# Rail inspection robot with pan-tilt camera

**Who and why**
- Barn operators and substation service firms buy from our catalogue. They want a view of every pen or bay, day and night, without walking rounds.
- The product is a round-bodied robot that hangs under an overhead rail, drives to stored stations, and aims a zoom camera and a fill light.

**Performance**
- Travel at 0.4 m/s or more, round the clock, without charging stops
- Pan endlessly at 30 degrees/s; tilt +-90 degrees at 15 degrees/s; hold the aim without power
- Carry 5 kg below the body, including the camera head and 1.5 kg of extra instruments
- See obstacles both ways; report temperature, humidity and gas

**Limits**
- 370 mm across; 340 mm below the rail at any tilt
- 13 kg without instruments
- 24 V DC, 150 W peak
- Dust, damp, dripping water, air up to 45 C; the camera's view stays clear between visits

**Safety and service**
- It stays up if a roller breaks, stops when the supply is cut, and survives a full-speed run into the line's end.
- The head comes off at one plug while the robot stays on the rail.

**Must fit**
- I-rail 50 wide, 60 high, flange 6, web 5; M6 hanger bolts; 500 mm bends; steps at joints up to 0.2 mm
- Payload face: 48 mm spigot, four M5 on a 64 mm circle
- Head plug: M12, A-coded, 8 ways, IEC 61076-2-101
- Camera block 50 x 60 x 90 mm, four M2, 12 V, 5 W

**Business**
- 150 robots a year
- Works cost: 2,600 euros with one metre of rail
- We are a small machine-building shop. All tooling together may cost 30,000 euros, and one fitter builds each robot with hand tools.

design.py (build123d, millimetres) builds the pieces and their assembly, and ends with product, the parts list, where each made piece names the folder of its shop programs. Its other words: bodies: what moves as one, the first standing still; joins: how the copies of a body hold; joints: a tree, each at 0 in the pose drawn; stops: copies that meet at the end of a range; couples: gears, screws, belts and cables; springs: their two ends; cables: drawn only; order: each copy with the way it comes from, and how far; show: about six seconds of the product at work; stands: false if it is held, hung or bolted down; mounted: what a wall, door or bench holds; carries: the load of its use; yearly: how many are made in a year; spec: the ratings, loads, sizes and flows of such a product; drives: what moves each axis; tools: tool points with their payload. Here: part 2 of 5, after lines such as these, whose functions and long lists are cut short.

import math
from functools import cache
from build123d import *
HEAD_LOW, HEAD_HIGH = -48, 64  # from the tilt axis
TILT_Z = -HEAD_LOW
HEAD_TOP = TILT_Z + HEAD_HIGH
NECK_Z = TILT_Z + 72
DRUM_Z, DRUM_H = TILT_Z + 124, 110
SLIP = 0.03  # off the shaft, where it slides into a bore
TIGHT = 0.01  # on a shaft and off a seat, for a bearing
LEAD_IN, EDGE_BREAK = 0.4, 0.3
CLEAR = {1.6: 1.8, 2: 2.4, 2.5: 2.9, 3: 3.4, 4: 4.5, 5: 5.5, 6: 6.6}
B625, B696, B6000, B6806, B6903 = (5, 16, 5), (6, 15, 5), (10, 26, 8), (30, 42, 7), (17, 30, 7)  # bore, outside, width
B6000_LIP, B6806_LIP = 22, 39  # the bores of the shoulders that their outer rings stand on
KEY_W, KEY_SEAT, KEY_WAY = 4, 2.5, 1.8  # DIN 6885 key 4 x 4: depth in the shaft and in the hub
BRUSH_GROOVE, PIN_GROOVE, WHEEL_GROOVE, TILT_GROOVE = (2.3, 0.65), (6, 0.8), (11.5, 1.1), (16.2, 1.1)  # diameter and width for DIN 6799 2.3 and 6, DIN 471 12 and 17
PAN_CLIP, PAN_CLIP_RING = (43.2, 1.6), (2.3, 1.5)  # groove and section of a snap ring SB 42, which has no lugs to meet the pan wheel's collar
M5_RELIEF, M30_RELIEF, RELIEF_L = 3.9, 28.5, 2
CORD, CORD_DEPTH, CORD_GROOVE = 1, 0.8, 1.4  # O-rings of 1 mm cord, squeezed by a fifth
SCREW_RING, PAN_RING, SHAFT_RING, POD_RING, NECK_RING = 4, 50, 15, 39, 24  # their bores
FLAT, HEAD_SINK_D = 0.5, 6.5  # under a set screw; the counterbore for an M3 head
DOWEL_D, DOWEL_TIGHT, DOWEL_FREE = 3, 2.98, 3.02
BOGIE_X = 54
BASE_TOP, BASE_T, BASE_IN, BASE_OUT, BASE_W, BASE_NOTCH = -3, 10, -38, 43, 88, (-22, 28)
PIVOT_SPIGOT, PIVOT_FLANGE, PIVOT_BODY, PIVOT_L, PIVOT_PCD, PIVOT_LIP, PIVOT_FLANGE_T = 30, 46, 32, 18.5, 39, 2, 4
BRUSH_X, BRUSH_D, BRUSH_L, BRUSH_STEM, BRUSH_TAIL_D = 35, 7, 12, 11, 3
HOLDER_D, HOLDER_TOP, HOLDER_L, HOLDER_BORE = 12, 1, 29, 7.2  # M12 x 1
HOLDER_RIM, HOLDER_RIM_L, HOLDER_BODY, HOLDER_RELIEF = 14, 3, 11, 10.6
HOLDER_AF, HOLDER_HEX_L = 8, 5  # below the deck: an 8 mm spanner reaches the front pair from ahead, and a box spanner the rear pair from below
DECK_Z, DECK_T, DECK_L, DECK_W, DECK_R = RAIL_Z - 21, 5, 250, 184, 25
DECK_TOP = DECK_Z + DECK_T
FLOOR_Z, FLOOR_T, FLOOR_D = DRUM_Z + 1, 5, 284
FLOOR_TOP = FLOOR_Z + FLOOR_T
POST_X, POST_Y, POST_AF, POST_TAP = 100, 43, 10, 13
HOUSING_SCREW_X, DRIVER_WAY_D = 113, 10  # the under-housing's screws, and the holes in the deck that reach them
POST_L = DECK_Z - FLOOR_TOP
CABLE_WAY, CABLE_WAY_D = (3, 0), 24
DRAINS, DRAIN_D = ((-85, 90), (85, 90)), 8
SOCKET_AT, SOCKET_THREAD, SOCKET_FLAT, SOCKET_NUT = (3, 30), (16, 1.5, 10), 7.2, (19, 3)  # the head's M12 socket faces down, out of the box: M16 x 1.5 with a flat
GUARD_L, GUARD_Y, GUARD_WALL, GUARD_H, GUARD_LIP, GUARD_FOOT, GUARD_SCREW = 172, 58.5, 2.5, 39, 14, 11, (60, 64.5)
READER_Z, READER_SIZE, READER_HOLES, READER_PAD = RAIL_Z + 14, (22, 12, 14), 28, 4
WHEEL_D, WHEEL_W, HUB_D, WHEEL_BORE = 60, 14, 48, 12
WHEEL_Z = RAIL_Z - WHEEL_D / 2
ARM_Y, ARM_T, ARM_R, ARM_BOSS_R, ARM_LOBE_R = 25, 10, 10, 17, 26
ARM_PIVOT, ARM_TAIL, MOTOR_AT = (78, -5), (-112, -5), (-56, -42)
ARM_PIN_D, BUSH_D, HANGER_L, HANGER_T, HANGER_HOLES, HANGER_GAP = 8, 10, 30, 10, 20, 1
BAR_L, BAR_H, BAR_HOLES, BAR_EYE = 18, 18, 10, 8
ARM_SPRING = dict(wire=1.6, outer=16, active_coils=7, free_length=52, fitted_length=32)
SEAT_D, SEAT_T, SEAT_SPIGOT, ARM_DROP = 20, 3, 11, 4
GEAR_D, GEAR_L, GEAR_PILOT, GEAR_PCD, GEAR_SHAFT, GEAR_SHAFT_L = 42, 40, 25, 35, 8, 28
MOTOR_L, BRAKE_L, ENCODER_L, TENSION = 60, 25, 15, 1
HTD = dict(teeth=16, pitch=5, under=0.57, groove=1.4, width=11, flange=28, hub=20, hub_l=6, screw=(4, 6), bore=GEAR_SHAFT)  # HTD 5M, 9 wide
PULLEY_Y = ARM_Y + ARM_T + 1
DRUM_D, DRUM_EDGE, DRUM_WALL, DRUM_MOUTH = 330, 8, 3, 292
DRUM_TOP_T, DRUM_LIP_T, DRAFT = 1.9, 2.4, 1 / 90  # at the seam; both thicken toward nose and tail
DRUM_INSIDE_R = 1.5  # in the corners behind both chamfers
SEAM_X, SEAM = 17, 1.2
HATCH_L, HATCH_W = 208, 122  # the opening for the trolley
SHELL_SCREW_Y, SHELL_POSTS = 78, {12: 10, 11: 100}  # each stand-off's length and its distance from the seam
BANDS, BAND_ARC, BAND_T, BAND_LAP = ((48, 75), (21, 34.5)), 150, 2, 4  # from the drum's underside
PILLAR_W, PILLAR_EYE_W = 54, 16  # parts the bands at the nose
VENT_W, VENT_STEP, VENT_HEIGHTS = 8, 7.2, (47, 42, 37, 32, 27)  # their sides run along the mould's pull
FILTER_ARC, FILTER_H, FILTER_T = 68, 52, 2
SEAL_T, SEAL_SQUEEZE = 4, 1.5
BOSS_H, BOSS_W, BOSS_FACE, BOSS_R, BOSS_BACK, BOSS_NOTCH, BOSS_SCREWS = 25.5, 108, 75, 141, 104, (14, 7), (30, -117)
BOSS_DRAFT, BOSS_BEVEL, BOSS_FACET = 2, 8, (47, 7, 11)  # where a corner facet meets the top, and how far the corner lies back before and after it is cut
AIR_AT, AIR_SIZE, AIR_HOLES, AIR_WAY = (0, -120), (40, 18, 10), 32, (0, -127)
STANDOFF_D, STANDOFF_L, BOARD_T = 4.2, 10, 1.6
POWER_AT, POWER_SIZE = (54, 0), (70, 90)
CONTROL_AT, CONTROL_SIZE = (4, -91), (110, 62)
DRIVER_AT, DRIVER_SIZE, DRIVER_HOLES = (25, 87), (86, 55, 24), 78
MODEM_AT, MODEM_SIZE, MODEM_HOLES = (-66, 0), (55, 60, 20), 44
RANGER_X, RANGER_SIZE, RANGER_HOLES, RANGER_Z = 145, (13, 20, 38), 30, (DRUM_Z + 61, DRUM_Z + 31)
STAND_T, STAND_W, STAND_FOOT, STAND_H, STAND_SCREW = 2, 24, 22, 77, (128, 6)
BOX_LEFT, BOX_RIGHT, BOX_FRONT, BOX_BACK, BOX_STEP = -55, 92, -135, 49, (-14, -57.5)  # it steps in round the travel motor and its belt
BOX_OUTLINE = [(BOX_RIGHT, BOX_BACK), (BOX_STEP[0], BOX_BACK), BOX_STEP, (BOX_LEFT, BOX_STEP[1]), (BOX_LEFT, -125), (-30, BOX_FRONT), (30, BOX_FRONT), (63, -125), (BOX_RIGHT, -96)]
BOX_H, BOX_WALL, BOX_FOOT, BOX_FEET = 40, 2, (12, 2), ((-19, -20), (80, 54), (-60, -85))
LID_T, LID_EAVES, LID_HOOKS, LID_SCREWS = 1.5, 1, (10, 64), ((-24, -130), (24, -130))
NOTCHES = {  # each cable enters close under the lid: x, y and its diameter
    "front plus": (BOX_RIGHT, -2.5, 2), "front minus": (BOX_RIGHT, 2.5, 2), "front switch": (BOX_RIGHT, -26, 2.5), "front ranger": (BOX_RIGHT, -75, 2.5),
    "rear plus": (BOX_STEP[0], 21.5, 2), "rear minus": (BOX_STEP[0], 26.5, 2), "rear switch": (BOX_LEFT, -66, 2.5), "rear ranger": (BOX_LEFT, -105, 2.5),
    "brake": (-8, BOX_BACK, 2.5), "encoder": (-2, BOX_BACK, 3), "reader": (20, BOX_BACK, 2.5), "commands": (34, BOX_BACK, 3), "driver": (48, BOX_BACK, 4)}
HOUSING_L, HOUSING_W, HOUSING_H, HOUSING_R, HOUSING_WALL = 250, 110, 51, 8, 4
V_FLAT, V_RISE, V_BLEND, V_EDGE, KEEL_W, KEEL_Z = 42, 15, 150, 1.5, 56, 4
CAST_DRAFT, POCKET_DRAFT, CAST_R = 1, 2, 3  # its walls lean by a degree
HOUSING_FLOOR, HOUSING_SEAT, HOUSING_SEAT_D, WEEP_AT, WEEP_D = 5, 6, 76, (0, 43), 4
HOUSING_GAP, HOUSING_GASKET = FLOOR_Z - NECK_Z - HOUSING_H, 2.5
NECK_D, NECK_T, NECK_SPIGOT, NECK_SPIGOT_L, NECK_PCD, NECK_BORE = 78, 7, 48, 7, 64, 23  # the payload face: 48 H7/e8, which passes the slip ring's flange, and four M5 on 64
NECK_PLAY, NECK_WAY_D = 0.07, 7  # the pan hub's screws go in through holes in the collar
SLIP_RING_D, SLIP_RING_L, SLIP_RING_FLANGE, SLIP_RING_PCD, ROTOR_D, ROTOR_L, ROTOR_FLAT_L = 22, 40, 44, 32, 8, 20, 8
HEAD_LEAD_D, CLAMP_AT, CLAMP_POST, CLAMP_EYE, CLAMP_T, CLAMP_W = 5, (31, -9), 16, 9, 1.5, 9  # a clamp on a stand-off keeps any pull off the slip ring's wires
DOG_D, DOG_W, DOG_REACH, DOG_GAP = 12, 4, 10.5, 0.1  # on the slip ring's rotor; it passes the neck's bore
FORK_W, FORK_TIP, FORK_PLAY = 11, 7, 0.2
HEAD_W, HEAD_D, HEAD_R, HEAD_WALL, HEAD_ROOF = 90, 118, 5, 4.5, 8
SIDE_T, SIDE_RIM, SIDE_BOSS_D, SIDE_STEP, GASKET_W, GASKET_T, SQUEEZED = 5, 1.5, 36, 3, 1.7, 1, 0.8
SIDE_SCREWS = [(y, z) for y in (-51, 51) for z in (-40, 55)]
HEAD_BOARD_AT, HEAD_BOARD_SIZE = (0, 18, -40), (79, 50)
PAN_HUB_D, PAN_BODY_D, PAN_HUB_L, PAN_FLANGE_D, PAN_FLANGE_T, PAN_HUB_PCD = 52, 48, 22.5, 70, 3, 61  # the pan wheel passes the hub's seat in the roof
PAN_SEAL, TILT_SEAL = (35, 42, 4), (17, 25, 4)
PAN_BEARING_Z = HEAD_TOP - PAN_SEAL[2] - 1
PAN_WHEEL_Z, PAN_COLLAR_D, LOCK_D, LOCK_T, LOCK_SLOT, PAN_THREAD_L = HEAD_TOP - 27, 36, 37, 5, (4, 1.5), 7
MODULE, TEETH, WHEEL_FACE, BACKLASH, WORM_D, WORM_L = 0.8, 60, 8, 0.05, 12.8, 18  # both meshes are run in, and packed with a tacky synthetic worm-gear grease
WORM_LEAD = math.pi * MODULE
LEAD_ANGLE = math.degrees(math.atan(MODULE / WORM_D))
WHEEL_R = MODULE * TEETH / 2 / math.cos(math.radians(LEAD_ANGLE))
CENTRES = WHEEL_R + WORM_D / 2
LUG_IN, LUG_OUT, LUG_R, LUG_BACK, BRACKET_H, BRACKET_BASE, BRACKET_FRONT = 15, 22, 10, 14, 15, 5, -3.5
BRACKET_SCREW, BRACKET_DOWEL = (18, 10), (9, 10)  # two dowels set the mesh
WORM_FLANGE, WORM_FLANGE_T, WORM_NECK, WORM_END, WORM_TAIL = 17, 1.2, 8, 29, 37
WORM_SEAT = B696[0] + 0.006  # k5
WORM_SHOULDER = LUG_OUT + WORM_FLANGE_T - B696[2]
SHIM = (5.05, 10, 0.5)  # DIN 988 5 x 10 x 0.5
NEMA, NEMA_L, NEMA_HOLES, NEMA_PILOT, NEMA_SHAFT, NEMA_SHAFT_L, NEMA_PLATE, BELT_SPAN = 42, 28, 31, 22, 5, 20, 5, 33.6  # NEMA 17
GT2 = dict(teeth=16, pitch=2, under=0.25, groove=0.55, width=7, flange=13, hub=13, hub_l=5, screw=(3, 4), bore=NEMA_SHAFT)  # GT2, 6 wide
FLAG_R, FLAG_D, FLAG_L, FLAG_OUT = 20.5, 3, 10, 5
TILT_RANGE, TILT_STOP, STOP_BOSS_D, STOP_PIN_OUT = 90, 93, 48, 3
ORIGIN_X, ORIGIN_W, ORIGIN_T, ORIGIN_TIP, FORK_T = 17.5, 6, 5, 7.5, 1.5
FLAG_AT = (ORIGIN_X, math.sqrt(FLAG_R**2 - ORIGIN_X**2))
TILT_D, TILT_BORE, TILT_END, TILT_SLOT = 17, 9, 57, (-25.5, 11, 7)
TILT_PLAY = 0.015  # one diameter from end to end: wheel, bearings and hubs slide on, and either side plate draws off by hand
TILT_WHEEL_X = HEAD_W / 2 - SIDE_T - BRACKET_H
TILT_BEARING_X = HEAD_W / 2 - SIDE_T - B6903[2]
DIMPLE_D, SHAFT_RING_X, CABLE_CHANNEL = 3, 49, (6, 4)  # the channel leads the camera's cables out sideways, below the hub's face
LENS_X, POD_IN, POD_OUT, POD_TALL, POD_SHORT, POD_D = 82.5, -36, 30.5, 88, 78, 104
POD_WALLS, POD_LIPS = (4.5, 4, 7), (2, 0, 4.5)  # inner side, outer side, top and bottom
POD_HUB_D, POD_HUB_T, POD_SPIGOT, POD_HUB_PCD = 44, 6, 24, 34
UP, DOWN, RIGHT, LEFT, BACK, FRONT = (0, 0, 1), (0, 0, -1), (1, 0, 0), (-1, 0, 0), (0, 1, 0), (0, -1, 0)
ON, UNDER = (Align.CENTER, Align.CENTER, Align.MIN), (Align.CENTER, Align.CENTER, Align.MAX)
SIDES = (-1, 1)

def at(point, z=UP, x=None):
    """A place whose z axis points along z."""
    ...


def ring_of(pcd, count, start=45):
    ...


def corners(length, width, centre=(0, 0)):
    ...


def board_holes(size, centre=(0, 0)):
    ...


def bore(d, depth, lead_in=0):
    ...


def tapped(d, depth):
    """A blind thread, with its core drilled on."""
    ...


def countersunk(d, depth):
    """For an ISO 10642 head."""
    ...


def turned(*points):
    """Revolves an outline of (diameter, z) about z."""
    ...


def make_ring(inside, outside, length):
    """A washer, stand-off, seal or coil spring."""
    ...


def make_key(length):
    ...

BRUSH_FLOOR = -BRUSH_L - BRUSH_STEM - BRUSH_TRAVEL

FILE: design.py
def make_brush_holder():
    """With spring, brush and clip it is a cartridge, which screws into the bogie base from below, to 1 N m. It is changed with the robot on its rail, once its pigtail is unplugged."""
    d, floor, rim_end, foot, tail = HOLDER_D, BRUSH_FLOOR - BASE_TOP, -BASE_T - HOLDER_RIM_L, HOLDER_HEX_L - HOLDER_L, BRUSH_TAIL_D + 0.2
    with BuildPart() as holder:
        turned((HOLDER_BORE, HOLDER_TOP), (d - 1.4, HOLDER_TOP), (d, HOLDER_TOP - 0.7), (d, RELIEF_L - BASE_T), (HOLDER_RELIEF, RELIEF_L - BASE_T), (HOLDER_RELIEF, -BASE_T), (HOLDER_RIM, -BASE_T),
               (HOLDER_RIM, rim_end), (HOLDER_BODY, rim_end), (HOLDER_BODY, foot), (tail, foot), (tail, floor), (HOLDER_BORE, floor))
        with BuildSketch(Plane.XY.offset(foot)):
            RegularPolygon(HOLDER_AF / 2, 6, major_radius=False)
            Circle(tail / 2, mode=Mode.SUBTRACT)
        extrude(amount=-HOLDER_HEX_L)
    return holder.part


def make_spring(spring):
    return make_ring(spring["outer"] - 2 * spring["wire"], spring["outer"], spring["fitted_length"])


def make_guard():
    """Stands on the deck with its face at y = 0 and hoods the side rollers."""
    face = (Align.CENTER, Align.MIN, Align.MIN)
    with BuildPart() as guard:
        Box(GUARD_L, GUARD_LIP, GUARD_H, align=face)
        fillet(guard.edges().filter_by(Axis.Y).group_by(Axis.Z)[-1], 3.5)
        fillet([e for e in guard.faces().sort_by(Axis.Y)[0].edges() if e.center().Z > 1], 1)
        with Locations((0, GUARD_WALL, 0)):
            Box(GUARD_L - 2 * GUARD_WALL, GUARD_LIP, GUARD_H - GUARD_WALL, align=face, mode=Mode.SUBTRACT)
        with Locations((0, GUARD_WALL + 2, 0)):
            Box(GUARD_L, GUARD_LIP, GUARD_H - 13, align=face, mode=Mode.SUBTRACT)
        with Locations((0, -GUARD_FOOT, 0)):
            Box(GUARD_L - 20, GUARD_FOOT + 1, 3, align=face)
        with Locations(*[(s * GUARD_SCREW[0], GUARD_Y - GUARD_SCREW[1], 3) for s in SIDES]):
            bore(CLEAR[4], 3)
        with Locations((0, GUARD_WALL, READER_Z - DECK_TOP - 6)):  # the code reader's pad
            Box(READER_HOLES + 8, READER_PAD, 13, align=face)
        with Locations(*[at((s * READER_HOLES / 2, GUARD_WALL + READER_PAD, READER_Z - DECK_TOP), BACK) for s in SIDES]):
            bore(1.7, 5.5)
    return guard.part


# ---------------------------------------------------------------- frame
POSTS, HOUSING_SCREWS = corners(2 * POST_X, 2 * POST_Y), corners(2 * HOUSING_SCREW_X, 2 * POST_Y)
PIVOT_SCREWS = [(s * BOGIE_X + x, y) for s in (1, -1) for x, y in ring_of(PIVOT_PCD, 4)]
HANGER_Y = ARM_Y + ARM_T + HANGER_GAP + 0.1 + HANGER_T / 2
HANGER_SCREWS = corners(HANGER_HOLES, 2 * HANGER_Y, (ARM_PIVOT[0], 0))
GUARD_SCREWS = corners(2 * GUARD_SCREW[0], 2 * GUARD_SCREW[1])
SHELL_SCREWS = [place for reach in SHELL_POSTS.values() for place in corners(2 * reach, 2 * SHELL_SCREW_Y, (SEAM_X, 0))]
STANDOFFS = board_holes(POWER_SIZE, POWER_AT) + board_holes(CONTROL_SIZE, CONTROL_AT)
STAND_SCREWS = [(i * STAND_SCREW[0], j * STAND_SCREW[1]) for i in (1, -1) for j in SIDES]
DRIVER_SCREWS = [(DRIVER_AT[0] + s * DRIVER_HOLES / 2, DRIVER_AT[1]) for s in SIDES]
MODEM_SCREWS = [(MODEM_AT[0] + s * MODEM_HOLES / 2, MODEM_AT[1]) for s in SIDES]
AIR_SCREWS = [(AIR_AT[0] + s * AIR_HOLES / 2, AIR_AT[1]) for s in SIDES]
BOSS_SCREWS_AT = [(s * BOSS_SCREWS[0], BOSS_SCREWS[1]) for s in SIDES]


def make_deck():
    with BuildPart() as deck:
        with BuildSketch():
            RectangleRounded(DECK_L, DECK_W, DECK_R)
            RectangleRounded(44, 2 * GUARD_Y - 4, 5, mode=Mode.SUBTRACT)  # arm and pulley
            RectangleRounded(WHEEL_D + 4, WHEEL_W + 8, 4, mode=Mode.SUBTRACT)
            with Locations(*[(s * (BOGIE_X + BRUSH_X + 1), 0) for s in SIDES]):  # brushes and end switch, over the bogie's swing
                RectangleRounded(21, 58, 6, mode=Mode.SUBTRACT)
            with Locations(*[(s * BOGIE_X, 0) for s in SIDES]):
                Circle(PIVOT_SPIGOT / 2, mode=Mode.SUBTRACT)
        extrude(amount=-DECK_T)
        for d, places in ((3, PIVOT_SCREWS), (4, GUARD_SCREWS + SHELL_SCREWS), (6, [(ARM_TAIL[0], 0)]), (CLEAR[4], HANGER_SCREWS), (DRIVER_WAY_D, HOUSING_SCREWS)):
            with Locations(*places):
                bore(d, DECK_T)
        with Locations(*POSTS):  # flush, under the bogies' swing
            countersunk(5, DECK_T)
    return deck.part


def make_lower_plate():
    with BuildPart() as plate:
        Cylinder(FLOOR_D / 2, FLOOR_T, align=UNDER)
        for d, places in ((CLEAR[5], POSTS + HOUSING_SCREWS), (STANDOFF_D, STANDOFFS), (3, STAND_SCREWS + DRIVER_SCREWS + list(BOX_FEET)), (CLEAR[3], MODEM_SCREWS + AIR_SCREWS + BOSS_SCREWS_AT),
                          (CABLE_WAY_D, [CABLE_WAY]), (DRAIN_D, [AIR_WAY, *DRAINS])):
            with Locations(*places):
                bore(d, FLOOR_T)
        with BuildSketch(Plane(origin=SOCKET_AT)):  # its flat clocks the socket's key
            Circle(SOCKET_THREAD[0] / 2 + 0.2)
            with Locations((SOCKET_FLAT + 0.2, 0)):
                Rectangle(SOCKET_THREAD[0], SOCKET_THREAD[0], align=(Align.MIN, Align.CENTER), mode=Mode.SUBTRACT)
        extrude(amount=-FLOOR_T, mode=Mode.SUBTRACT)
    return plate.part


def box_plan(outward):
    with BuildSketch() as plan:
        Polygon(*BOX_OUTLINE, align=None)
        offset(amount=outward, kind=Kind.INTERSECTION)
        fillet(plan.vertices(), 3 + outward)
    return plan.sketch


def notch_way(name):
    """The way out of the box at a notch."""
    x, y, _ = NOTCHES[name]
    return BACK if y == BOX_BACK else RIGHT if x == BOX_RIGHT else LEFT


def make_board_box():
    """A fence that is bedded in sealant on the lower plate. Two hooks and two screws hold its lid, which slides out to the front."""
    foot_d, foot_t = BOX_FOOT
    with BuildPart() as box:
        extrude(box_plan(0), BOX_H, dir=UP)
        with Locations(*BOX_FEET):
            Cylinder(foot_d / 2, foot_t, align=ON)
            Hole(CLEAR[3] / 2)
        extrude(box_plan(-BOX_WALL), BOX_H, dir=UP, mode=Mode.SUBTRACT)
        with Locations(*[(x, y, BOX_H) for x, y in LID_SCREWS]):
            Cylinder(4, 14, align=UNDER)
            bore(2.3, 11)
        with Locations(*[(x, BOX_BACK, BOX_H) for x in LID_HOOKS]):
            with Locations((0, 1, LID_T + 2.2)):
                Box(10, 6, 12, align=UNDER)
            with Locations((0, -1, 0)):
                Box(10, 2 * (LID_EAVES + 1.3), LID_T + 0.2, align=ON, mode=Mode.SUBTRACT)
        for name, (x, y, d) in NOTCHES.items():
            with BuildSketch(Plane(origin=(x, y, BOX_H), x_dir=UP, z_dir=notch_way(name))):
                SlotCenterToCenter(d + 0.2, d + 0.2)
            extrude(amount=-BOX_WALL, mode=Mode.SUBTRACT)
    return box.part


def make_box_lid():
    with BuildPart() as lid:
        extrude(box_plan(LID_EAVES), LID_T, dir=UP)
        with Locations(*LID_SCREWS):
            Hole(CLEAR[3] / 2)
    return lid.part


def make_post():
    with BuildPart() as post:
        with BuildSketch():
            RegularPolygon(POST_AF / 2, 6, major_radius=False)
        extrude(amount=POST_L)
        with Locations((0, 0, POST_L), at((0, 0, 0), DOWN)):
            tapped(5, POST_TAP)
    return post.part


STAND_HOLES = sorted({z + s * RANGER_HOLES / 2 - FLOOR_TOP for z in RANGER_Z for s in SIDES})


def make_sensor_stand():
    """Its outer face is x = 0."""
    t = STAND_T
    with BuildPart() as stand:
        with BuildSketch(Plane.XZ) as section:
            Polygon((0, 0), (0, STAND_H), (-t, STAND_H), (-t, t), (-STAND_FOOT, t), (-STAND_FOOT, 0), align=None)
            fillet([v for v in section.vertices() if abs(v.X + t) + abs(v.Y - t) < 0.1], t)
            fillet([v for v in section.vertices() if abs(v.X) + abs(v.Y) < 0.1], 2 * t)
        extrude(amount=STAND_W / 2, both=True)
        with Locations(*[at((0, 0, z), RIGHT) for z in STAND_HOLES]):
            bore(CLEAR[3], t)
        with Locations(*[(STAND_SCREW[0] - RANGER_X, s * STAND_SCREW[1], t) for s in SIDES]):
            bore(CLEAR[3], t)
    return stand.part


# ---------------------------------------------------------------- travel drive
BELT_ANGLE = math.degrees(math.atan2(-MOTOR_AT[1], -MOTOR_AT[0]))
MOTOR_SCREWS = [(MOTOR_AT[0] + x, MOTOR_AT[1] + y) for x, y in ring_of(GEAR_PCD, 4, BELT_ANGLE)]  # two on the belt's centre line and two outside its runs, where a straight driver reaches them
BAR_SCREWS = [(ARM_TAIL[0] + s * BAR_HOLES / 2, ARM_TAIL[1]) for s in SIDES]


def screw_slots():
    """Those on the belt's centre line open into the pilot's slot."""
    with BuildSketch() as slots:
        with Locations(MOTOR_AT):
            SlotCenterToCenter(GEAR_PCD + 2 * TENSION, CLEAR[4], rotation=BELT_ANGLE)
        with Locations(*MOTOR_SCREWS[1::2]):
            SlotCenterToCenter(2 * TENSION, CLEAR[4], rotation=BELT_ANGLE)
    return slots.sketch


def pilot_slot():
    with BuildSketch() as slot:
        with Locations(MOTOR_AT):
            SlotCenterToCenter(2 * TENSION, GEAR_PILOT + 0.4, rotation=BELT_ANGLE)
    return slot.sketch


def arm_plate(side):
    """Lies flat with its inner face on z = 0; side is 1 for the plate that carries the motor."""
    with BuildPart() as plate:
        with BuildSketch() as outline:
            with Locations(((ARM_PIVOT[0] + ARM_TAIL[0] - 3) / 2, ARM_PIVOT[1])):
                SlotCenterToCenter(ARM_PIVOT[0] - ARM_TAIL[0] + 3, 2 * ARM_R)
            Circle(ARM_BOSS_R)
            if side > 0:
                with Locations(MOTOR_AT):
                    Circle(ARM_LOBE_R)
                    Rectangle(2 * ARM_LOBE_R, ARM_PIVOT[1] - MOTOR_AT[1], align=(Align.CENTER, Align.MIN))
            fillet([v for v in outline.vertices() if abs(abs(v.Y - ARM_PIVOT[1]) - ARM_R) < 0.01 and ARM_TAIL[0] < v.X < ARM_PIVOT[0] - 1], 6)
        extrude(amount=side * ARM_T)
        with Locations(at((0, 0, 0), (0, 0, -side))):
            bore(B6000[1] - TIGHT, B6000[2], LEAD_IN)
            bore(B6000_LIP, ARM_T)
            with Locations((ARM_PIVOT[0], -side * ARM_PIVOT[1])):
                bore(BUSH_D, ARM_T)
            with Locations(*[(x, -side * y) for x, y in BAR_SCREWS]):
                bore(CLEAR[4], ARM_T)
        if side > 0:  # slots along the belt, to tension it
            extrude(pilot_slot(), ARM_T, dir=UP, mode=Mode.SUBTRACT)
            extrude(screw_slots(), ARM_T, dir=UP, mode=Mode.SUBTRACT)
    return plate.part


def make_motor_arm():
    return arm_plate(1)


def make_idle_arm():
    return arm_plate(-1)


def make_arm_bar():
    with BuildPart() as bar:
        Box(BAR_L, 2 * ARM_Y, BAR_H)
        Hole(BAR_EYE / 2)
        with Locations(*[at((i * BAR_HOLES / 2, j * ARM_Y, 0), (0, j, 0)) for i in SIDES for j in SIDES]):
            tapped(4, 12)
    return bar.part


HANGER_H = DECK_Z - WHEEL_Z - ARM_PIVOT[1]


def make_arm_hanger():
    """Lies flat about its pin; y is up on the robot."""
    with BuildPart() as hanger:
        with BuildSketch() as outline:
            with Locations((0, HANGER_H)):
                Rectangle(HANGER_L, HANGER_H + ARM_R, align=(Align.CENTER, Align.MAX))
            fillet(outline.vertices().group_by(Axis.Y)[0], ARM_R)
        extrude(amount=HANGER_T / 2, both=True)
        with Locations((0, 0, HANGER_T / 2)):
            bore(ARM_PIN_D, HANGER_T, LEAD_IN)
        with Locations(*[at((s * HANGER_HOLES / 2, HANGER_H, 0), BACK) for s in SIDES]):
            tapped(4, 9)
    return hanger.part


PIN_GRIP = HANGER_Y + HANGER_T / 2


def make_arm_pin():
    """A head at one end, a groove for a DIN 6799 clip at the other."""
    d, end, (neck, wide) = ARM_PIN_D - SLIP, -PIN_GRIP - 3.5, PIN_GROOVE
    with BuildPart() as pin:
        turned((0, PIN_GRIP + 2), (11, PIN_GRIP + 2), (11, PIN_GRIP), (d, PIN_GRIP), (d, -PIN_GRIP), (neck, -PIN_GRIP), (neck, -PIN_GRIP - wide), (d, -PIN_GRIP - wide), (d, end + 0.6), (d - 1.2, end), (0, end))
    return pin.part


def make_spring_seat():
    """Its spigot stops the arm before the spring goes solid."""
    high = ARM_SPRING["fitted_length"] - ARM_DROP
    with BuildPart() as seat:
        turned((6.2, -SEAT_T), (SEAT_D, -SEAT_T), (SEAT_D, 0), (SEAT_SPIGOT, 0), (SEAT_SPIGOT, high - 0.5), (SEAT_SPIGOT - 1, high), (6.2, high))
    return seat.part


def keyway(d, top, length):
    with Locations((0, 0, top)):
        Box(d / 2 + KEY_WAY, KEY_W, length, align=(Align.MIN, Align.CENTER, Align.MAX), mode=Mode.SUBTRACT)


def keyseat(d, middle, length):
    with Locations(at((d / 2 - KEY_SEAT, 0, middle), RIGHT, UP)):
        add(make_key(length), mode=Mode.SUBTRACT)


WHEEL_KEY, PAN_KEY, TILT_KEY = 12, 8, 10
WHEEL_SHAFT_END = PULLEY_Y + 18


def make_wheel_shaft():
    """z runs toward the pulley."""
    d, w, seat, far, end = WHEEL_BORE - SLIP, WHEEL_W / 2, B6000[0] + TIGHT, ARM_Y + B6000[2], GEAR_SHAFT - SLIP
    neck, wide = WHEEL_GROOVE
    with BuildPart() as shaft:
        turned((0, -far), (seat - 1, -far), (seat, 0.5 - far), (seat, -ARM_Y), (14, -ARM_Y), (14, -w), (d, -w), (d, w), (neck, w), (neck, w + wide), (d, w + wide), (d, ARM_Y), (seat, ARM_Y),
               (seat, far), (seat - 1, far + 0.5), (end, far + 0.5), (end, WHEEL_SHAFT_END - 0.5), (end - 1, WHEEL_SHAFT_END), (0, WHEEL_SHAFT_END))
        keyseat(WHEEL_BORE, 0, WHEEL_KEY)
        with Locations((GEAR_SHAFT - FLAT, 0, PULLEY_Y + HTD["hub_l"] / 2)):
            Box(GEAR_SHAFT, GEAR_SHAFT, 6, mode=Mode.SUBTRACT)
    return shaft.part


def make_wheel_hub():
    w = WHEEL_W / 2
    with BuildPart() as hub:
        turned((WHEEL_BORE + 1, -w), (HUB_D - 1, -w), (HUB_D, 0.5 - w), (HUB_D, w - 0.5), (HUB_D - 1, w), (WHEEL_BORE + 1, w), (WHEEL_BORE, w - 0.5), (WHEEL_BORE, 0.5 - w))
        keyway(WHEEL_BORE, w, WHEEL_W)
    return hub.part


def make_tyre():
    with BuildPart() as tyre:
        Cylinder(WHEEL_D / 2, WHEEL_W)
        Hole(HUB_D / 2 + 0.02)
    return tyre.part


# ---------------------------------------------------------------- drum
def drum_outside():
    d, e = DRUM_D, DRUM_EDGE
    with BuildPart() as drum:
        turned((0, 0), (d - 2 * e, 0), (d, e), (d, DRUM_H - e), (d - 2 * e, DRUM_H), (0, DRUM_H))
    return drum.part


def drum_inside(side):
    """The room in the nose shell (side 1) or the tail shell, drafted to open toward the seam."""
    d, low, high, far = DRUM_D - 2 * DRUM_WALL, DRUM_EDGE + 1, DRUM_H - DRUM_EDGE - 1, DRUM_D
    with BuildPart() as room:
        turned((0, 0), (d - 2 * low, 0), (d, low), (d, high), (d - 2 * low, DRUM_H), (0, DRUM_H))
        if side < 0:  # the tail reaches past the axis
            section = lambda x, w: Wire.make_polygon([(x, s * (d / 2 + w - inset), z) for s in SIDES for inset, z in ((low, 0), (0, low), (0, high), (low, DRUM_H))[::s]])
            add(Solid.make_loft([section(0, 0), section(SEAM_X, SEAM_X * DRAFT)], ruled=True))
        with BuildSketch(Plane.XZ):
            Polygon(*[(SEAM_X + side * x, z + s * x * DRAFT) for z, s, xs in ((DRUM_LIP_T, 1, (0, far)), (DRUM_H - DRUM_TOP_T, -1, (far, 0))) for x in xs][::side], align=None)
        extrude(amount=far, both=True, mode=Mode.INTERSECT)
        fillet([edge for edge in room.edges() if edge.bounding_box().size.X > 1], DRUM_INSIDE_R)
    return room.part


def drum_mouth():
    with BuildPart() as mouth:
        turned((0, 0), (DRUM_MOUTH + 0.2, 0), (DRUM_MOUTH - 0.2, 6), (0, 6))
    return mouth.part


def drum_hatch():
    with BuildPart() as hatch:
        with BuildSketch(Plane.XY.offset(DRUM_H)):
            RectangleRounded(HATCH_L, HATCH_W, 6)
        extrude(amount=-6, taper=2)
    return hatch.part


def drum_half(side):
    with BuildPart() as shell:
        add(drum_outside())
        split(bisect_by=Plane.YZ.offset(SEAM_X + side * SEAM / 2), keep=Keep.TOP if side > 0 else Keep.BOTTOM)
        add([drum_inside(side), drum_mouth(), drum_hatch()], mode=Mode.SUBTRACT)
        with Locations(*[(x, y, DRUM_H) for x, y in SHELL_SCREWS]):
            bore(CLEAR[4], 6)
    return shell.part


def arc_band(outer, thick, arc, low, high, flare=0):
    """A strip round the drum's axis, centred on +x; it widens outward by flare."""
    section = Plane.XZ.rotated((0, 0, -arc / 2)) * Face(Wire.make_polygon([(outer - thick, low), (outer, low - flare), (outer, high + flare), (outer - thick, high)]))
    return Solid.revolve(section, arc, Axis.Z)


def from_nose(wide, high, z, taper):
    """A prism that reaches in through the nose's wall along the mould's pull."""
    return Solid.extrude_taper(Face.make_rect(wide, high, Plane.YZ.offset(DRUM_D / 2 + 1).shift_origin((DRUM_D / 2 + 1, 0, z))), (-9, 0, 0), taper)


def make_nose_shell():
    inner, root = DRUM_D / 2 - DRUM_WALL - 1, SEAM_X + SEAM / 2
    with BuildPart() as shell:
        add(drum_half(1))
        for low, high in BANDS:
            add(arc_band(DRUM_D / 2 + 0.5, DRUM_WALL + 1, BAND_ARC, low + 0.2, high - 0.2, 0.2) - from_nose(PILLAR_W, DRUM_H, DRUM_H / 2, -2), mode=Mode.SUBTRACT)
        add(from_nose(PILLAR_EYE_W, BANDS[0][1] - BANDS[0][0], sum(BANDS[0]) / 2, 2), mode=Mode.SUBTRACT)
        for s in SIDES:  # tongues behind the seam
            section = lambda x, y0, y1, z: Wire.make_polygon([(x, s * y0, z), (x, s * y1, z), (x, s * y1, DRUM_H - z), (x, s * y0, DRUM_H - z)])
            add(Solid.make_loft([section(root - 6, inner - 1.2, inner + 0.3, 14.3), section(root, inner - 1.3, inner + 0.4, 14.2), section(root + 16, inner - 1.6, inner + 0.1, 14)], ruled=True))
    return shell.part


def make_tail_shell():
    with BuildPart() as shell:
        add(drum_half(-1))
        for k in range(1 - len(VENT_HEIGHTS), len(VENT_HEIGHTS)):
            turn, high = math.radians(k * VENT_STEP), VENT_HEIGHTS[abs(k)]
            with BuildSketch(Plane.YZ.offset(-DRUM_D / 2 * math.cos(turn) - 3)):
                with Locations((DRUM_D / 2 * math.sin(turn), DRUM_EDGE + 1.5 + high / 2)):
                    Rectangle(VENT_W * math.cos(turn), high)
            extrude(amount=10, taper=1, mode=Mode.SUBTRACT)
    return shell.part


BAND_R, BAND_SPAN = DRUM_D / 2 - DRUM_WALL - 0.05, BAND_ARC + 4


def make_band(k):
    low, high = BANDS[k]
    with BuildPart() as band:
        add(arc_band(BAND_R, BAND_T, BAND_SPAN, low - BAND_LAP, high + BAND_LAP))
    return band.part


FILTER_Z, FILTER_EYE = DRUM_EDGE + 1.2, (10, 26)


def make_vent_filter():
    """With a window for the rear range sensor."""
    with BuildPart() as pad:
        add(arc_band(BAND_R, FILTER_T, FILTER_ARC, FILTER_Z, FILTER_Z + FILTER_H))
        with Locations((BAND_R, 0, RANGER_Z[1] - DRUM_Z)):
            Box(10, *FILTER_EYE, mode=Mode.SUBTRACT)
    return pad.part


def make_rim_seal():
    """A dust seal, glued round the lower plate. It is soft polyether foam, 4 kPa at 40%, since the shells that squeeze it hang from their tops alone."""
    return make_ring(FLOOR_D, DRUM_MOUTH + 2 * SEAL_SQUEEZE, SEAL_T)


def boss_shoulder(inset):
    return -math.sqrt((BOSS_R - inset) ** 2 - (BOSS_FACE / 2) ** 2)


def boss_plan(inset, z, corner):
    """A front that follows the drum, a flank at each corner, and a straight back."""
    half, face, shoulder, back = BOSS_W / 2 - inset, BOSS_FACE / 2, boss_shoulder(inset), -BOSS_BACK - inset
    sides = Wire.make_polygon([(face, shoulder, z), (half, shoulder + corner, z), (half, back, z), (-half, back, z), (-half, shoulder + corner, z), (-face, shoulder, z)], close=False)
    return Wire([*sides.edges(), Edge.make_three_point_arc((-face, shoulder, z), (0, inset - BOSS_R, z), (face, shoulder, z))])

def make_front_boss():
    """Houses the air sensor; its notch is the air way."""
    (wide, high), (apex, flank, facet) = BOSS_NOTCH, BOSS_FACET
    face, top, foot = BOSS_FACE / 2, boss_shoulder(0), boss_shoulder(BOSS_DRAFT) + 0.2
    with BuildPart() as boss:
        add(Solid.make_loft([boss_plan(0, 0, flank), boss_plan(BOSS_DRAFT, -BOSS_H, flank)], ruled=True))
        split(bisect_by=Plane(origin=(0, foot, -BOSS_H), z_dir=(0, BOSS_BEVEL, BOSS_R + foot - 1.4)), keep=Keep.TOP)  # leaves an arch on the round front
        for s in SIDES:  # each facet leaves a triangle of the flank
            low, near, far = Vector(s * face, foot, -BOSS_H), Vector(s * apex, top + flank * (apex - face) / (BOSS_W / 2 - face), 0), Vector(s * BOSS_W / 2, top + facet, 0)
            split(bisect_by=Plane(origin=low, z_dir=(near - low).cross(far - low) * s), keep=Keep.TOP)
        add(Solid.make_loft([boss_plan(3, 0, facet), boss_plan(4.5, high + 2.5 - BOSS_H, facet)], ruled=True), mode=Mode.SUBTRACT)
        with Locations((0, -BOSS_BACK, -BOSS_H)):
            Box(wide, 2 * BOSS_R, high, align=ON, mode=Mode.SUBTRACT)
        with Locations(*[(0, AIR_AT[1] + k * 6, high + 3 - BOSS_H) for k in (-1, 0, 1)]):
            bore(4, 4)
        with Locations(*BOSS_SCREWS_AT):
            Cylinder(4, BOSS_H - high, align=UNDER)
            bore(2.3, 10)
    return boss.part


# ---------------------------------------------------------------- under-housing and neck
def v_bottom(lift):
    """All that lies above the underside's flat and slopes, lifted by so much."""
    far = HOUSING_L
    rise = lift + V_RISE * (far - V_FLAT) / (HOUSING_L / 2 - V_FLAT)
    with BuildPart() as above:
        with BuildSketch(Plane.XZ) as section:
            Polygon((-V_FLAT, lift), (V_FLAT, lift), (far, rise), (far, far), (-far, far), (-far, rise), align=None)
            fillet(section.vertices().group_by(Axis.Y)[0], V_BLEND - lift)
        extrude(amount=HOUSING_W, both=True)
    return above.part


def drafted(plan, top, low, draft):
    """Narrows from the rim down."""
    return Solid.extrude_taper((Plane.XY.offset(HOUSING_H + top) * plan).face(), (0, 0, low - HOUSING_H - top), draft)


def lower_edges(part):
    return [edge for face in part.faces() if face.normal_at().Z < -0.9 for edge in face.edges() if sum(other.normal_at().Z < -0.9 for other in part.faces() if edge in other.edges()) == 1]


def housing_outside(top=0):
    """Up to a rim that stands top above the finished one."""
    with BuildPart() as outside:
        add(drafted(rounded(HOUSING_L, HOUSING_W, HOUSING_R, (0, 0)), top, -1, CAST_DRAFT))
        add(v_bottom(0), mode=Mode.INTERSECT)
        fillet(lower_edges(outside.part), V_EDGE)
        add(drafted(rounded(HOUSING_L, KEEL_W, 1.5, (0, 0)), top, KEEL_Z, CAST_DRAFT))
    return outside.part


def housing_room(top=0, stock=0):
    """The core, with a boss in each corner and a pad for the neck's screws, which has stock on it."""
    length, width, keel = HOUSING_L - 2 * HOUSING_WALL, HOUSING_W - 2 * HOUSING_WALL, KEEL_W - 2 * HOUSING_WALL
    with BuildSketch() as plan:
        RectangleRounded(length, width, 4)
        with Locations(*[(x + math.copysign(4, x), y + math.copysign(4, y)) for x, y in HOUSING_SCREWS]):
            RectangleRounded(20, 20, 6, mode=Mode.SUBTRACT)
        fillet([v for v in plan.vertices() if abs(v.X) > length / 2 - 0.1 or abs(v.Y) > width / 2 - 0.1], 6.5)
    with BuildPart() as channel:
        add(drafted(rounded(length, keel, 6, (0, 0)), top, KEEL_Z + HOUSING_FLOOR, POCKET_DRAFT))
        fillet(lower_edges(channel.part), CAST_R)
    with BuildPart() as pad:
        turned((0, 0), (HOUSING_SEAT_D + 2 * HOUSING_SEAT, 0), (HOUSING_SEAT_D - 2 * stock, HOUSING_SEAT + stock), (0, HOUSING_SEAT + stock))
    with BuildPart() as room:
        add(drafted(plan.sketch, top, 0, POCKET_DRAFT))
        add(v_bottom(HOUSING_FLOOR), mode=Mode.INTERSECT)
        fillet(lower_edges(room.part), CAST_R)
        add(channel.part)
        add(pad.part, mode=Mode.SUBTRACT)
    return room.part


def make_under_housing():
    with BuildPart() as housing:
        add(housing_outside())
        add(housing_room(), mode=Mode.SUBTRACT)
        with Locations(*[(x, y, HOUSING_H + HOUSING_GAP) for x, y in HOUSING_SCREWS]):  # pads that set the gasket's squeeze
            Cylinder(5.5, HOUSING_GAP, align=UNDER)
            tapped(5, 13)
        with Locations(at((0, 0, 0), DOWN)):
            bore(NECK_SPIGOT, HOUSING_SEAT, LEAD_IN)
            with Locations(*ring_of(NECK_PCD, 4)):
                bore(CLEAR[5], HOUSING_SEAT)
        with Locations((*CLAMP_AT, HOUSING_SEAT)):  # the neck's collar covers it
            bore(4, HOUSING_SEAT)
        with Locations(at((*WEEP_AT, 0), DOWN)):
            bore(WEEP_D, HOUSING_SEAT)
    return housing.part


def make_housing_gasket():
    with BuildPart() as gasket:
        with BuildSketch():
            RectangleRounded(HOUSING_L - 0.6, HOUSING_W - 0.6, HOUSING_R)
            RectangleRounded(HOUSING_L - 10, HOUSING_W - 10, 4, mode=Mode.SUBTRACT)
        extrude(amount=HOUSING_GASKET)
    return gasket.part


PAN_WHEEL_LOW = PAN_WHEEL_Z - WHEEL_FACE / 2
PAN_BEARINGS_LOW = PAN_BEARING_Z - 2 * B6806[2]
PAN_KEY_Z = PAN_WHEEL_LOW + 4.3
PAN_HUB_SCREWS = ring_of(PAN_HUB_PCD, 6, 30)
NECK_END, NECK_RELIEF = PAN_WHEEL_LOW - PAN_THREAD_L - NECK_Z, PAN_WHEEL_LOW - 0.5 - NECK_Z


def make_neck():
    """The bright collar, and the fixed hollow shaft that the head turns round."""
    d, spigot = B6806[0], NECK_SPIGOT - NECK_PLAY
    shoulder, seat, relief = PAN_BEARING_Z - NECK_Z, PAN_BEARINGS_LOW - NECK_Z, NECK_RELIEF
    with BuildPart() as neck:
        turned((NECK_BORE, NECK_SPIGOT_L), (spigot - 1.2, NECK_SPIGOT_L), (spigot, NECK_SPIGOT_L - 0.6), (spigot, 0), (NECK_D - 1, 0), (NECK_D, -0.5), (NECK_D, 0.5 - NECK_T), (NECK_D - 1, -NECK_T),
               (PAN_SEAL[0], -NECK_T), (PAN_SEAL[0], shoulder + 0.5), (PAN_SEAL[0] - 1, shoulder), (d, shoulder), (d, seat), (d - SLIP, seat), (d - SLIP, relief + RELIEF_L),
               (M30_RELIEF, relief + RELIEF_L), (M30_RELIEF, relief), (d, relief), (d, NECK_END + 0.7), (d - 1.4, NECK_END), (NECK_BORE, NECK_END))
        keyseat(d, PAN_KEY_Z - NECK_Z, PAN_KEY)
        with Locations(*ring_of(NECK_PCD, 4)):
            bore(5, NECK_T)
        with Locations(*PAN_HUB_SCREWS):
            bore(NECK_WAY_D, NECK_T)
        with Locations((0, 0, NECK_SPIGOT_L)):  # an O-ring seals the slip ring's flange
            bore(NECK_RING + 2 * CORD, CORD_DEPTH)
        with Locations(*[(x, y, NECK_SPIGOT_L) for x, y in ring_of(SLIP_RING_PCD, 3, 90)]):
            tapped(3, 7)
    return neck.part


def make_lock_ring():
    """M30 x 1, with slots in its face for a pronged socket no wider than the ring."""
    with BuildPart() as ring:
        add(make_ring(B6806[0], LOCK_D, LOCK_T))
        with PolarLocations(0, 2, angular_range=180):
            Box(2 * LOCK_D, *LOCK_SLOT, align=ON, mode=Mode.SUBTRACT)
    return ring.part


def ring_groove(d, floor, middle):
    """The corners of an O-ring's groove in a diameter d, in the order of rising z."""
    low, high = middle - CORD_GROOVE / 2, middle + CORD_GROOVE / 2
    return [(d, low), (floor, low), (floor, high), (d, high)]


PAN_RING_Z = -(PAN_FLANGE_T + HEAD_ROOF) / 2
PAN_RING_GROOVE = ring_groove(PAN_HUB_D - SLIP, PAN_HUB_D - 2 * CORD_DEPTH, PAN_RING_Z)


def make_pan_hub():
    d, seat, top, low = PAN_HUB_D - SLIP, B6806[1] - TIGHT, PAN_BEARING_Z - HEAD_TOP, PAN_BEARINGS_LOW - HEAD_TOP
    with BuildPart() as hub:
        turned((seat + 1, 0), (PAN_FLANGE_D, 0), (PAN_FLANGE_D, -PAN_FLANGE_T), (d, -PAN_FLANGE_T), *PAN_RING_GROOVE[::-1], (d, 0.5 - HEAD_ROOF), (d - 1, -HEAD_ROOF), (PAN_BODY_D, -HEAD_ROOF),
               (PAN_BODY_D, 0.5 - PAN_HUB_L), (PAN_BODY_D - 1, -PAN_HUB_L), (seat + 1, -PAN_HUB_L), (seat, 0.5 - PAN_HUB_L), (seat, low - PAN_CLIP[1]), (PAN_CLIP[0], low - PAN_CLIP[1]), (PAN_CLIP[0], low), (seat, low), (seat, top), (B6806_LIP, top), (B6806_LIP, -PAN_SEAL[2]), (seat, -PAN_SEAL[2]), (seat, -0.5))
        with Locations(*PAN_HUB_SCREWS):
            countersunk(3, PAN_FLANGE_T)
    return hub.part


# ---------------------------------------------------------------- head body
HEAD_MIDDLE, HEAD_H = (HEAD_LOW + HEAD_HIGH) / 2, HEAD_HIGH - HEAD_LOW
PAN_PAD_Z = PAN_WHEEL_Z + BRACKET_H - TILT_Z
PAN_BRACKET_SCREWS, PAN_DOWELS = [[(s * x, CENTRES + y) for s in SIDES] for x, y in (BRACKET_SCREW, BRACKET_DOWEL)]
PAN_BRACKET_SINK, TILT_BRACKET_SINK = 3.2, 2


def head_outline(inset):
    return rounded(HEAD_D - 2 * inset, HEAD_H - 2 * inset, max(HEAD_R - inset, 1), (0, HEAD_MIDDLE))


def rounded(length, width, radius, centre):
    with BuildSketch() as outline:
        with Locations(centre):
            RectangleRounded(length, width, radius)
    return outline.sketch


def head_section():
    """The extrusion: four screw bosses, a pad for the pan drive and two ribs whose slots take the head board."""
    floor, roof, wall = HEAD_LOW + HEAD_WALL, HEAD_HIGH - HEAD_ROOF, HEAD_D / 2 - HEAD_WALL
    _, board_y, board_z = HEAD_BOARD_AT
    with BuildSketch() as room:
        with Locations((0, (floor + roof) / 2)):
            Rectangle(2 * wall, roof - floor)
        with Locations(*[(y + math.copysign(3, y), z + math.copysign(3, z)) for y, z in SIDE_SCREWS]):
            RectangleRounded(14, 14, 3.5, mode=Mode.SUBTRACT)
        with Locations((CENTRES + (BRACKET_FRONT + LUG_BACK) / 2, PAN_PAD_Z)):
            Rectangle(LUG_BACK - BRACKET_FRONT - 1, HEAD_ROOF, align=(Align.CENTER, Align.MIN), mode=Mode.SUBTRACT)
        with Locations((board_y - HEAD_BOARD_SIZE[1] / 2 - 0.75, floor)):
            Rectangle(4.5, 7.5, align=(Align.CENTER, Align.MIN), mode=Mode.SUBTRACT)
        with Locations((board_y + HEAD_BOARD_SIZE[1] / 2 - 1.5, floor)):
            Rectangle(10, 7, align=(Align.MIN, Align.MIN), mode=Mode.SUBTRACT)
        with Locations((board_y, board_z + 0.95)):
            Rectangle(HEAD_BOARD_SIZE[1] + 0.4, 1.9)
    with BuildSketch() as section:
        add(head_outline(0))
        add(room.sketch, mode=Mode.SUBTRACT)
    return section.sketch


def make_head_body():
    with BuildPart() as body:
        extrude(Plane.YZ * head_section(), HEAD_W / 2, both=True)
        chamfer([edge for end in body.faces().filter_by(Axis.X) for edge in end.outer_wire().edges()], EDGE_BREAK)
        for s in SIDES:
            extrude(Plane.YZ.offset(s * HEAD_W / 2) * head_outline(SIDE_RIM), SIDE_T, dir=(-s, 0, 0), mode=Mode.SUBTRACT)
            with Locations(*[at((s * (HEAD_W / 2 - SIDE_T), y, z), (s, 0, 0)) for y, z in SIDE_SCREWS]):
                tapped(3, 9)
        with Locations((0, 0, HEAD_HIGH - PAN_FLANGE_T)):
            bore(PAN_HUB_D, HEAD_ROOF, LEAD_IN)
        with Locations((0, 0, HEAD_HIGH)):
            bore(PAN_FLANGE_D + 0.4, PAN_FLANGE_T)
            with Locations(*PAN_HUB_SCREWS):
                bore(3, HEAD_ROOF + 5)
            with Locations(*PAN_BRACKET_SCREWS):
                bore(HEAD_SINK_D, PAN_BRACKET_SINK)
                bore(CLEAR[3], HEAD_HIGH - PAN_PAD_Z)
            with Locations(*PAN_DOWELS):
                bore(DOWEL_TIGHT, HEAD_HIGH - PAN_PAD_Z)
    return body.part


TILT_BRACKET_SCREWS, TILT_DOWELS = [[(-CENTRES - y, s * x) for s in SIDES] for x, y in (BRACKET_SCREW, BRACKET_DOWEL)]
SCREW_RING_D = SCREW_RING + 2 * CORD
FLAG_ANGLE, PINS_MEET = math.atan2(-FLAG_AT[1], -FLAG_AT[0]), 2 * math.asin(FLAG_D / 2 / FLAG_R)
STOP_PINS = [(FLAG_R * math.cos(turn := FLAG_ANGLE + s * (math.radians(TILT_STOP) + PINS_MEET)), FLAG_R * math.sin(turn)) for s in SIDES]


def side_plate(drive):
    """Its outer face is z = 0; the tilt axis is z. The drive side carries the two pins that stop the tilt wheel's flag."""
    low = -SIDE_T - B6903[2]
    with BuildPart() as plate:
        extrude(head_outline(SIDE_RIM + 0.15), SIDE_T - SQUEEZED, dir=DOWN)
        extrude(head_outline(SIDE_RIM + SIDE_STEP - 0.4), SIDE_T, dir=DOWN)
        Cylinder((STOP_BOSS_D if drive else SIDE_BOSS_D) / 2, -low, align=UNDER)
        with Locations(at((0, 0, low), DOWN)):
            bore(B6903[1] - TIGHT, B6903[2], LEAD_IN)
            bore(TILT_SEAL[1], -low - 0.9)
            bore(TILT_D + 2, -low)
        with Locations(*SIDE_SCREWS):
            countersunk(3, SIDE_T)
        with Locations(*[at((x, y, -SIDE_T), DOWN) for x, y in SIDE_SCREWS]):
            bore(SCREW_RING_D, CORD_DEPTH)
        if drive:
            with Locations(*[at((x, y, low), DOWN) for x, y in STOP_PINS]):
                bore(DOWEL_TIGHT, FLAG_L - STOP_PIN_OUT)
            with Locations(*TILT_BRACKET_SCREWS):
                bore(HEAD_SINK_D, TILT_BRACKET_SINK)
                bore(CLEAR[3], SIDE_T)
            with Locations(*TILT_DOWELS):
                bore(DOWEL_TIGHT, SIDE_T)
    return plate.part


def make_drive_side_plate():
    return side_plate(True)


def make_plain_side_plate():
    return side_plate(False)


def make_side_gasket():
    """Lies round the side plate's step, with room to spread outward."""
    inside = SIDE_RIM + SIDE_STEP - 0.5
    with BuildPart() as gasket:
        extrude(head_outline(inside - GASKET_W), GASKET_T, dir=UP)
        extrude(head_outline(inside), GASKET_T, dir=UP, mode=Mode.SUBTRACT)
    return gasket.part


# ---------------------------------------------------------------- worm drives: x along the worm, y away from the wheel, z toward the mounting face
NEMA_SCREWS = corners(NEMA_HOLES, NEMA_HOLES, (0, -BELT_SPAN))


def make_worm_bracket():
    with BuildPart() as bracket:
        with BuildSketch(Plane.YZ) as lug:
            Circle(LUG_R)
            with Locations((0, -LUG_R)):
                Rectangle(LUG_BACK, LUG_R, align=(Align.MIN, Align.MIN))
            with Locations((BRACKET_FRONT, 0)):
                Rectangle(LUG_BACK - BRACKET_FRONT, BRACKET_H, align=(Align.MIN, Align.MIN))
            fillet([v for v in lug.vertices() if abs(v.X - BRACKET_FRONT) < 0.1 and 0 < v.Y < LUG_R], 5.2)
        extrude(amount=LUG_OUT, both=True)
        with Locations((0, 0, BRACKET_H - BRACKET_BASE)):
            Box(2 * LUG_IN, 4 * LUG_R, 4 * LUG_R, align=UNDER, mode=Mode.SUBTRACT)
        with BuildSketch(Plane.YZ.offset(-LUG_OUT)) as plate:
            with Locations((0, -BELT_SPAN)):
                RectangleRounded(NEMA, NEMA, 1.5)
            with Locations((-LUG_R, 0)):
                Rectangle(LUG_BACK + LUG_R, BELT_SPAN, align=(Align.MIN, Align.MAX))
            fillet([v for v in plate.vertices() if abs(v.Y + BELT_SPAN - NEMA / 2) < 0.1 and abs(v.X) < LUG_BACK + 1], 5.2)
            with Locations((0, -BELT_SPAN)):  # slots, to tension the belt
                SlotCenterToCenter(1.6, NEMA_PILOT + 0.4, rotation=90, mode=Mode.SUBTRACT)
            with Locations(*NEMA_SCREWS):
                SlotCenterToCenter(1.6, CLEAR[3], rotation=90, mode=Mode.SUBTRACT)
        extrude(amount=NEMA_PLATE)
        with Locations(*[at((s * LUG_OUT, 0, 0), (s, 0, 0)) for s in SIDES]):
            bore(B696[1] - TIGHT, LUG_OUT, 0.3)
        with Locations(*[(s * BRACKET_SCREW[0], BRACKET_SCREW[1], BRACKET_H) for s in SIDES]):
            tapped(3, 9)
            bore(SCREW_RING_D, CORD_DEPTH)
        with Locations(*[(s * BRACKET_DOWEL[0], BRACKET_DOWEL[1], BRACKET_H) for s in SIDES]):
            bore(DOWEL_FREE, BRACKET_BASE, 0.3)
        with Locations(at((ORIGIN_X, BRACKET_SCREW[1], -LUG_R), DOWN)):
            tapped(2.5, 8.5)
    return bracket.part


WORM_TIP, WORM_ROOT = WORM_D + 2 * MODULE, WORM_D - 2.5 * MODULE
WORM_RELIEF = (WORM_SHOULDER + B696[2] - 1.4, WORM_SHOULDER + B696[2] + 0.2)
WORM_FLAT_Z = -WORM_SHOULDER - B696[2] - SHIM[2] - GT2["hub_l"] / 2
FLANK = math.tan(math.radians(20))


def worm_outline():
    half, d, end, far = WORM_L / 2, WORM_SEAT, NEMA_SHAFT - SLIP, WORM_SHOULDER + B696[2]
    return [(0, -WORM_TAIL), (end - 0.8, -WORM_TAIL), (end, 0.4 - WORM_TAIL), (end, 0.2 - far), (d, 0.2 - far), (d, -WORM_SHOULDER), (WORM_NECK, -WORM_SHOULDER), (WORM_NECK, -half), (WORM_ROOT - 0.4, -half),
            (WORM_TIP, 2 - half), (WORM_TIP, half - 2), (WORM_ROOT - 0.4, half), (WORM_NECK, half), (WORM_NECK, WORM_SHOULDER), (d, WORM_SHOULDER), (d, WORM_RELIEF[0]), (M5_RELIEF, WORM_RELIEF[0]), (M5_RELIEF, WORM_RELIEF[1]), (5, WORM_RELIEF[1]),
            (5, WORM_END - 0.6), (3.8, WORM_END), (0, WORM_END)]


def make_worm():
    """Single start, right hand, about z; a groove faces +x at z = 0."""
    turns = math.ceil(WORM_L / 2 / WORM_LEAD) + 1
    half = lambda d: WORM_LEAD / 4 + (d - WORM_D) / 2 * FLANK
    section = [(d / 2, 0, s * half(d)) for d, s in ((WORM_ROOT, -1), (WORM_TIP + 0.4, -1), (WORM_TIP + 0.4, 1), (WORM_ROOT, 1))]
    groove = Solid.sweep(Face(Wire.make_polygon(section)), Wire([Edge.make_helix(WORM_LEAD, WORM_LEAD, WORM_D / 2)]), is_frenet=True)
    with BuildPart() as worm:
        turned(*worm_outline())
        for k in range(-turns, turns):
            add(Pos(0, 0, k * WORM_LEAD) * groove, mode=Mode.SUBTRACT)
        with Locations((NEMA_SHAFT - FLAT, 0, WORM_FLAT_Z)):
            Box(NEMA_SHAFT, NEMA_SHAFT, 5, mode=Mode.SUBTRACT)
    return worm.part


@cache
def toothed_rim():
    """A tooth stands on +x at z = 0."""
    base, tip, root = WHEEL_R * math.cos(math.radians(20)), WHEEL_R + MODULE, WHEEL_R - 1.25 * MODULE
    involute = lambda r: math.tan(math.acos(base / r)) - math.acos(base / r)
    half = lambda r: (math.pi / TEETH - BACKLASH / WHEEL_R) / 2 + involute(WHEEL_R) - involute(r)
    twist = WHEEL_FACE * math.tan(math.radians(LEAD_ANGLE)) / WHEEL_R

    def outline(z):
        point = lambda r, k, s: (r * math.cos(a := 2 * math.pi * k / TEETH + s * half(r) + twist * z / WHEEL_FACE), r * math.sin(a), z)
        edges = []
        for k in range(TEETH):
            edges += [Edge.make_three_point_arc(*[point(r, k, -1) for r in (root, WHEEL_R, tip)]), Edge.make_line(point(tip, k, -1), point(tip, k, 1)),
                      Edge.make_three_point_arc(*[point(r, k, 1) for r in (tip, WHEEL_R, root)]), Edge.make_line(point(root, k, 1), point(root, k + 1, -1))]
        return Wire(edges)

    return Solid.make_loft([outline(-WHEEL_FACE / 2), outline(WHEEL_FACE / 2)], ruled=True)


def worm_wheel(d, collar, top, flag):
    with BuildPart() as wheel:
        add(toothed_rim())
        Cylinder(collar / 2, top, align=ON)
        with Locations((0, 0, top), at((0, 0, -WHEEL_FACE / 2), DOWN)):
            bore(d, top + WHEEL_FACE / 2, LEAD_IN)
        keyway(d, top, top + WHEEL_FACE / 2)
        with Locations(at((*flag, -WHEEL_FACE / 2), DOWN)):
            bore(DOWEL_TIGHT, WHEEL_FACE)
    return wheel.part


PAN_WHEEL = (B6806[0], PAN_COLLAR_D, PAN_BEARINGS_LOW - PAN_WHEEL_Z, FLAG_AT)
TILT_WHEEL = (TILT_D, 24, TILT_BEARING_X - TILT_WHEEL_X, (-FLAG_AT[1], FLAG_AT[0]))  # its flag meets the switch at the end of the range


def make_pan_wheel():
    return worm_wheel(*PAN_WHEEL)


def make_tilt_wheel():
    return worm_wheel(*TILT_WHEEL)


def dog_bore():
    with BuildSketch() as hole:
        Circle(ROTOR_D / 2 + DOG_GAP)
        with Locations((ROTOR_D - FLAT + DOG_GAP, 0)):
            Rectangle(ROTOR_D, ROTOR_D, mode=Mode.SUBTRACT)
        fillet(hole.vertices(), 1.6)
    return hole.sketch


def make_slip_ring_dog():
    """Keyed by the rotor's flat, and bonded on up to the flat's shoulder. Its tongue drops into the fork, which takes 0.03 N m of brush drag with 3.5 N."""
    with BuildPart() as dog:
        with BuildSketch() as outline:
            Circle(DOG_D / 2)
            Rectangle(DOG_REACH, DOG_W, align=(Align.MIN, Align.CENTER))
            fillet([v for v in outline.vertices() if abs(v.Y) > 1 and v.X < DOG_D / 2], 1.6)
            fillet(outline.vertices().group_by(Axis.X)[-1], 0.8)
        extrude(amount=ROTOR_FLAT_L)
        chamfer(dog.edges().group_by(Axis.Z)[-1], LEAD_IN)
        extrude(dog_bore(), ROTOR_FLAT_L, dir=UP, mode=Mode.SUBTRACT)
    return dog.part


def make_slip_ring_fork():
    """Takes the slip ring's rotor round with the head by the tongue of its dog, and leaves it free to find its own axis; its origin is the pan axis."""
    with BuildPart() as fork:
        with BuildSketch() as outline:
            with Locations((FORK_TIP, 0)):
                Rectangle(ORIGIN_X + ORIGIN_W / 2 - FORK_TIP, FORK_W, align=(Align.MIN, Align.CENTER))
            with Locations((ORIGIN_X, 0)):
                Rectangle(ORIGIN_W, CENTRES + LUG_BACK, align=(Align.CENTER, Align.MIN))
            Rectangle(2 * (DOG_REACH + 1), DOG_W + 2 * FORK_PLAY, mode=Mode.SUBTRACT)
            fillet(outline.vertices(), 0.5)
            with Locations((ORIGIN_X, CENTRES + BRACKET_SCREW[1])):
                Circle(CLEAR[2.5] / 2, mode=Mode.SUBTRACT)
        extrude(amount=-FORK_T)
    return fork.part


TILT_CLIPS = (TILT_WHEEL_X - WHEEL_FACE / 2 - 1, -TILT_BEARING_X)
TILT_KEY_X = TILT_WHEEL_X + 2
POD_HUB_X = LENS_X + POD_IN + POD_WALLS[0]


SHAFT_RING_GROOVES = [ring_groove(TILT_D - TILT_PLAY, TILT_D - 2 * CORD_DEPTH, s * SHAFT_RING_X) for s in SIDES]


def tilt_shaft_outline():
    d = TILT_D - TILT_PLAY
    groove = lambda z: [(d, z), (TILT_GROOVE[0], z), (TILT_GROOVE[0], z + TILT_GROOVE[1]), (d, z + TILT_GROOVE[1])]
    return [(TILT_BORE + 2, -TILT_END), (d - 1.2, -TILT_END), (d, 1 - TILT_END), *SHAFT_RING_GROOVES[0], *groove(TILT_CLIPS[1]), *groove(TILT_CLIPS[0] - 0.1),
            *SHAFT_RING_GROOVES[1], (d, TILT_END - 1), (d - 1.2, TILT_END), (TILT_BORE + 2, TILT_END), (TILT_BORE, TILT_END - 1), (TILT_BORE, 1 - TILT_END)]


def make_tilt_shaft():
    """About z. The cables enter by the slot and leave by both ends."""
    with BuildPart() as shaft:
        turned(*tilt_shaft_outline())
        keyseat(TILT_D, TILT_KEY_X, TILT_KEY)
        with BuildSketch(Plane(origin=(0, 0, TILT_SLOT[0]), x_dir=UP, z_dir=FRONT)):
            SlotOverall(*TILT_SLOT[1:])
        extrude(amount=TILT_D, mode=Mode.SUBTRACT)
        with Locations(*[at((0, i * TILT_D / 2, j * (POD_HUB_X + POD_HUB_T / 2)), (0, i, 0)) for i in SIDES for j in SIDES]):  # the pods' set screws seat in these
            Cone(0, DIMPLE_D / 2, DIMPLE_D / 2, align=UNDER, mode=Mode.SUBTRACT)
        with Locations((0, 0, -TILT_END)):
            Box(TILT_D, *CABLE_CHANNEL, align=(Align.MIN, Align.CENTER, Align.MIN), mode=Mode.SUBTRACT)
    return shaft.part
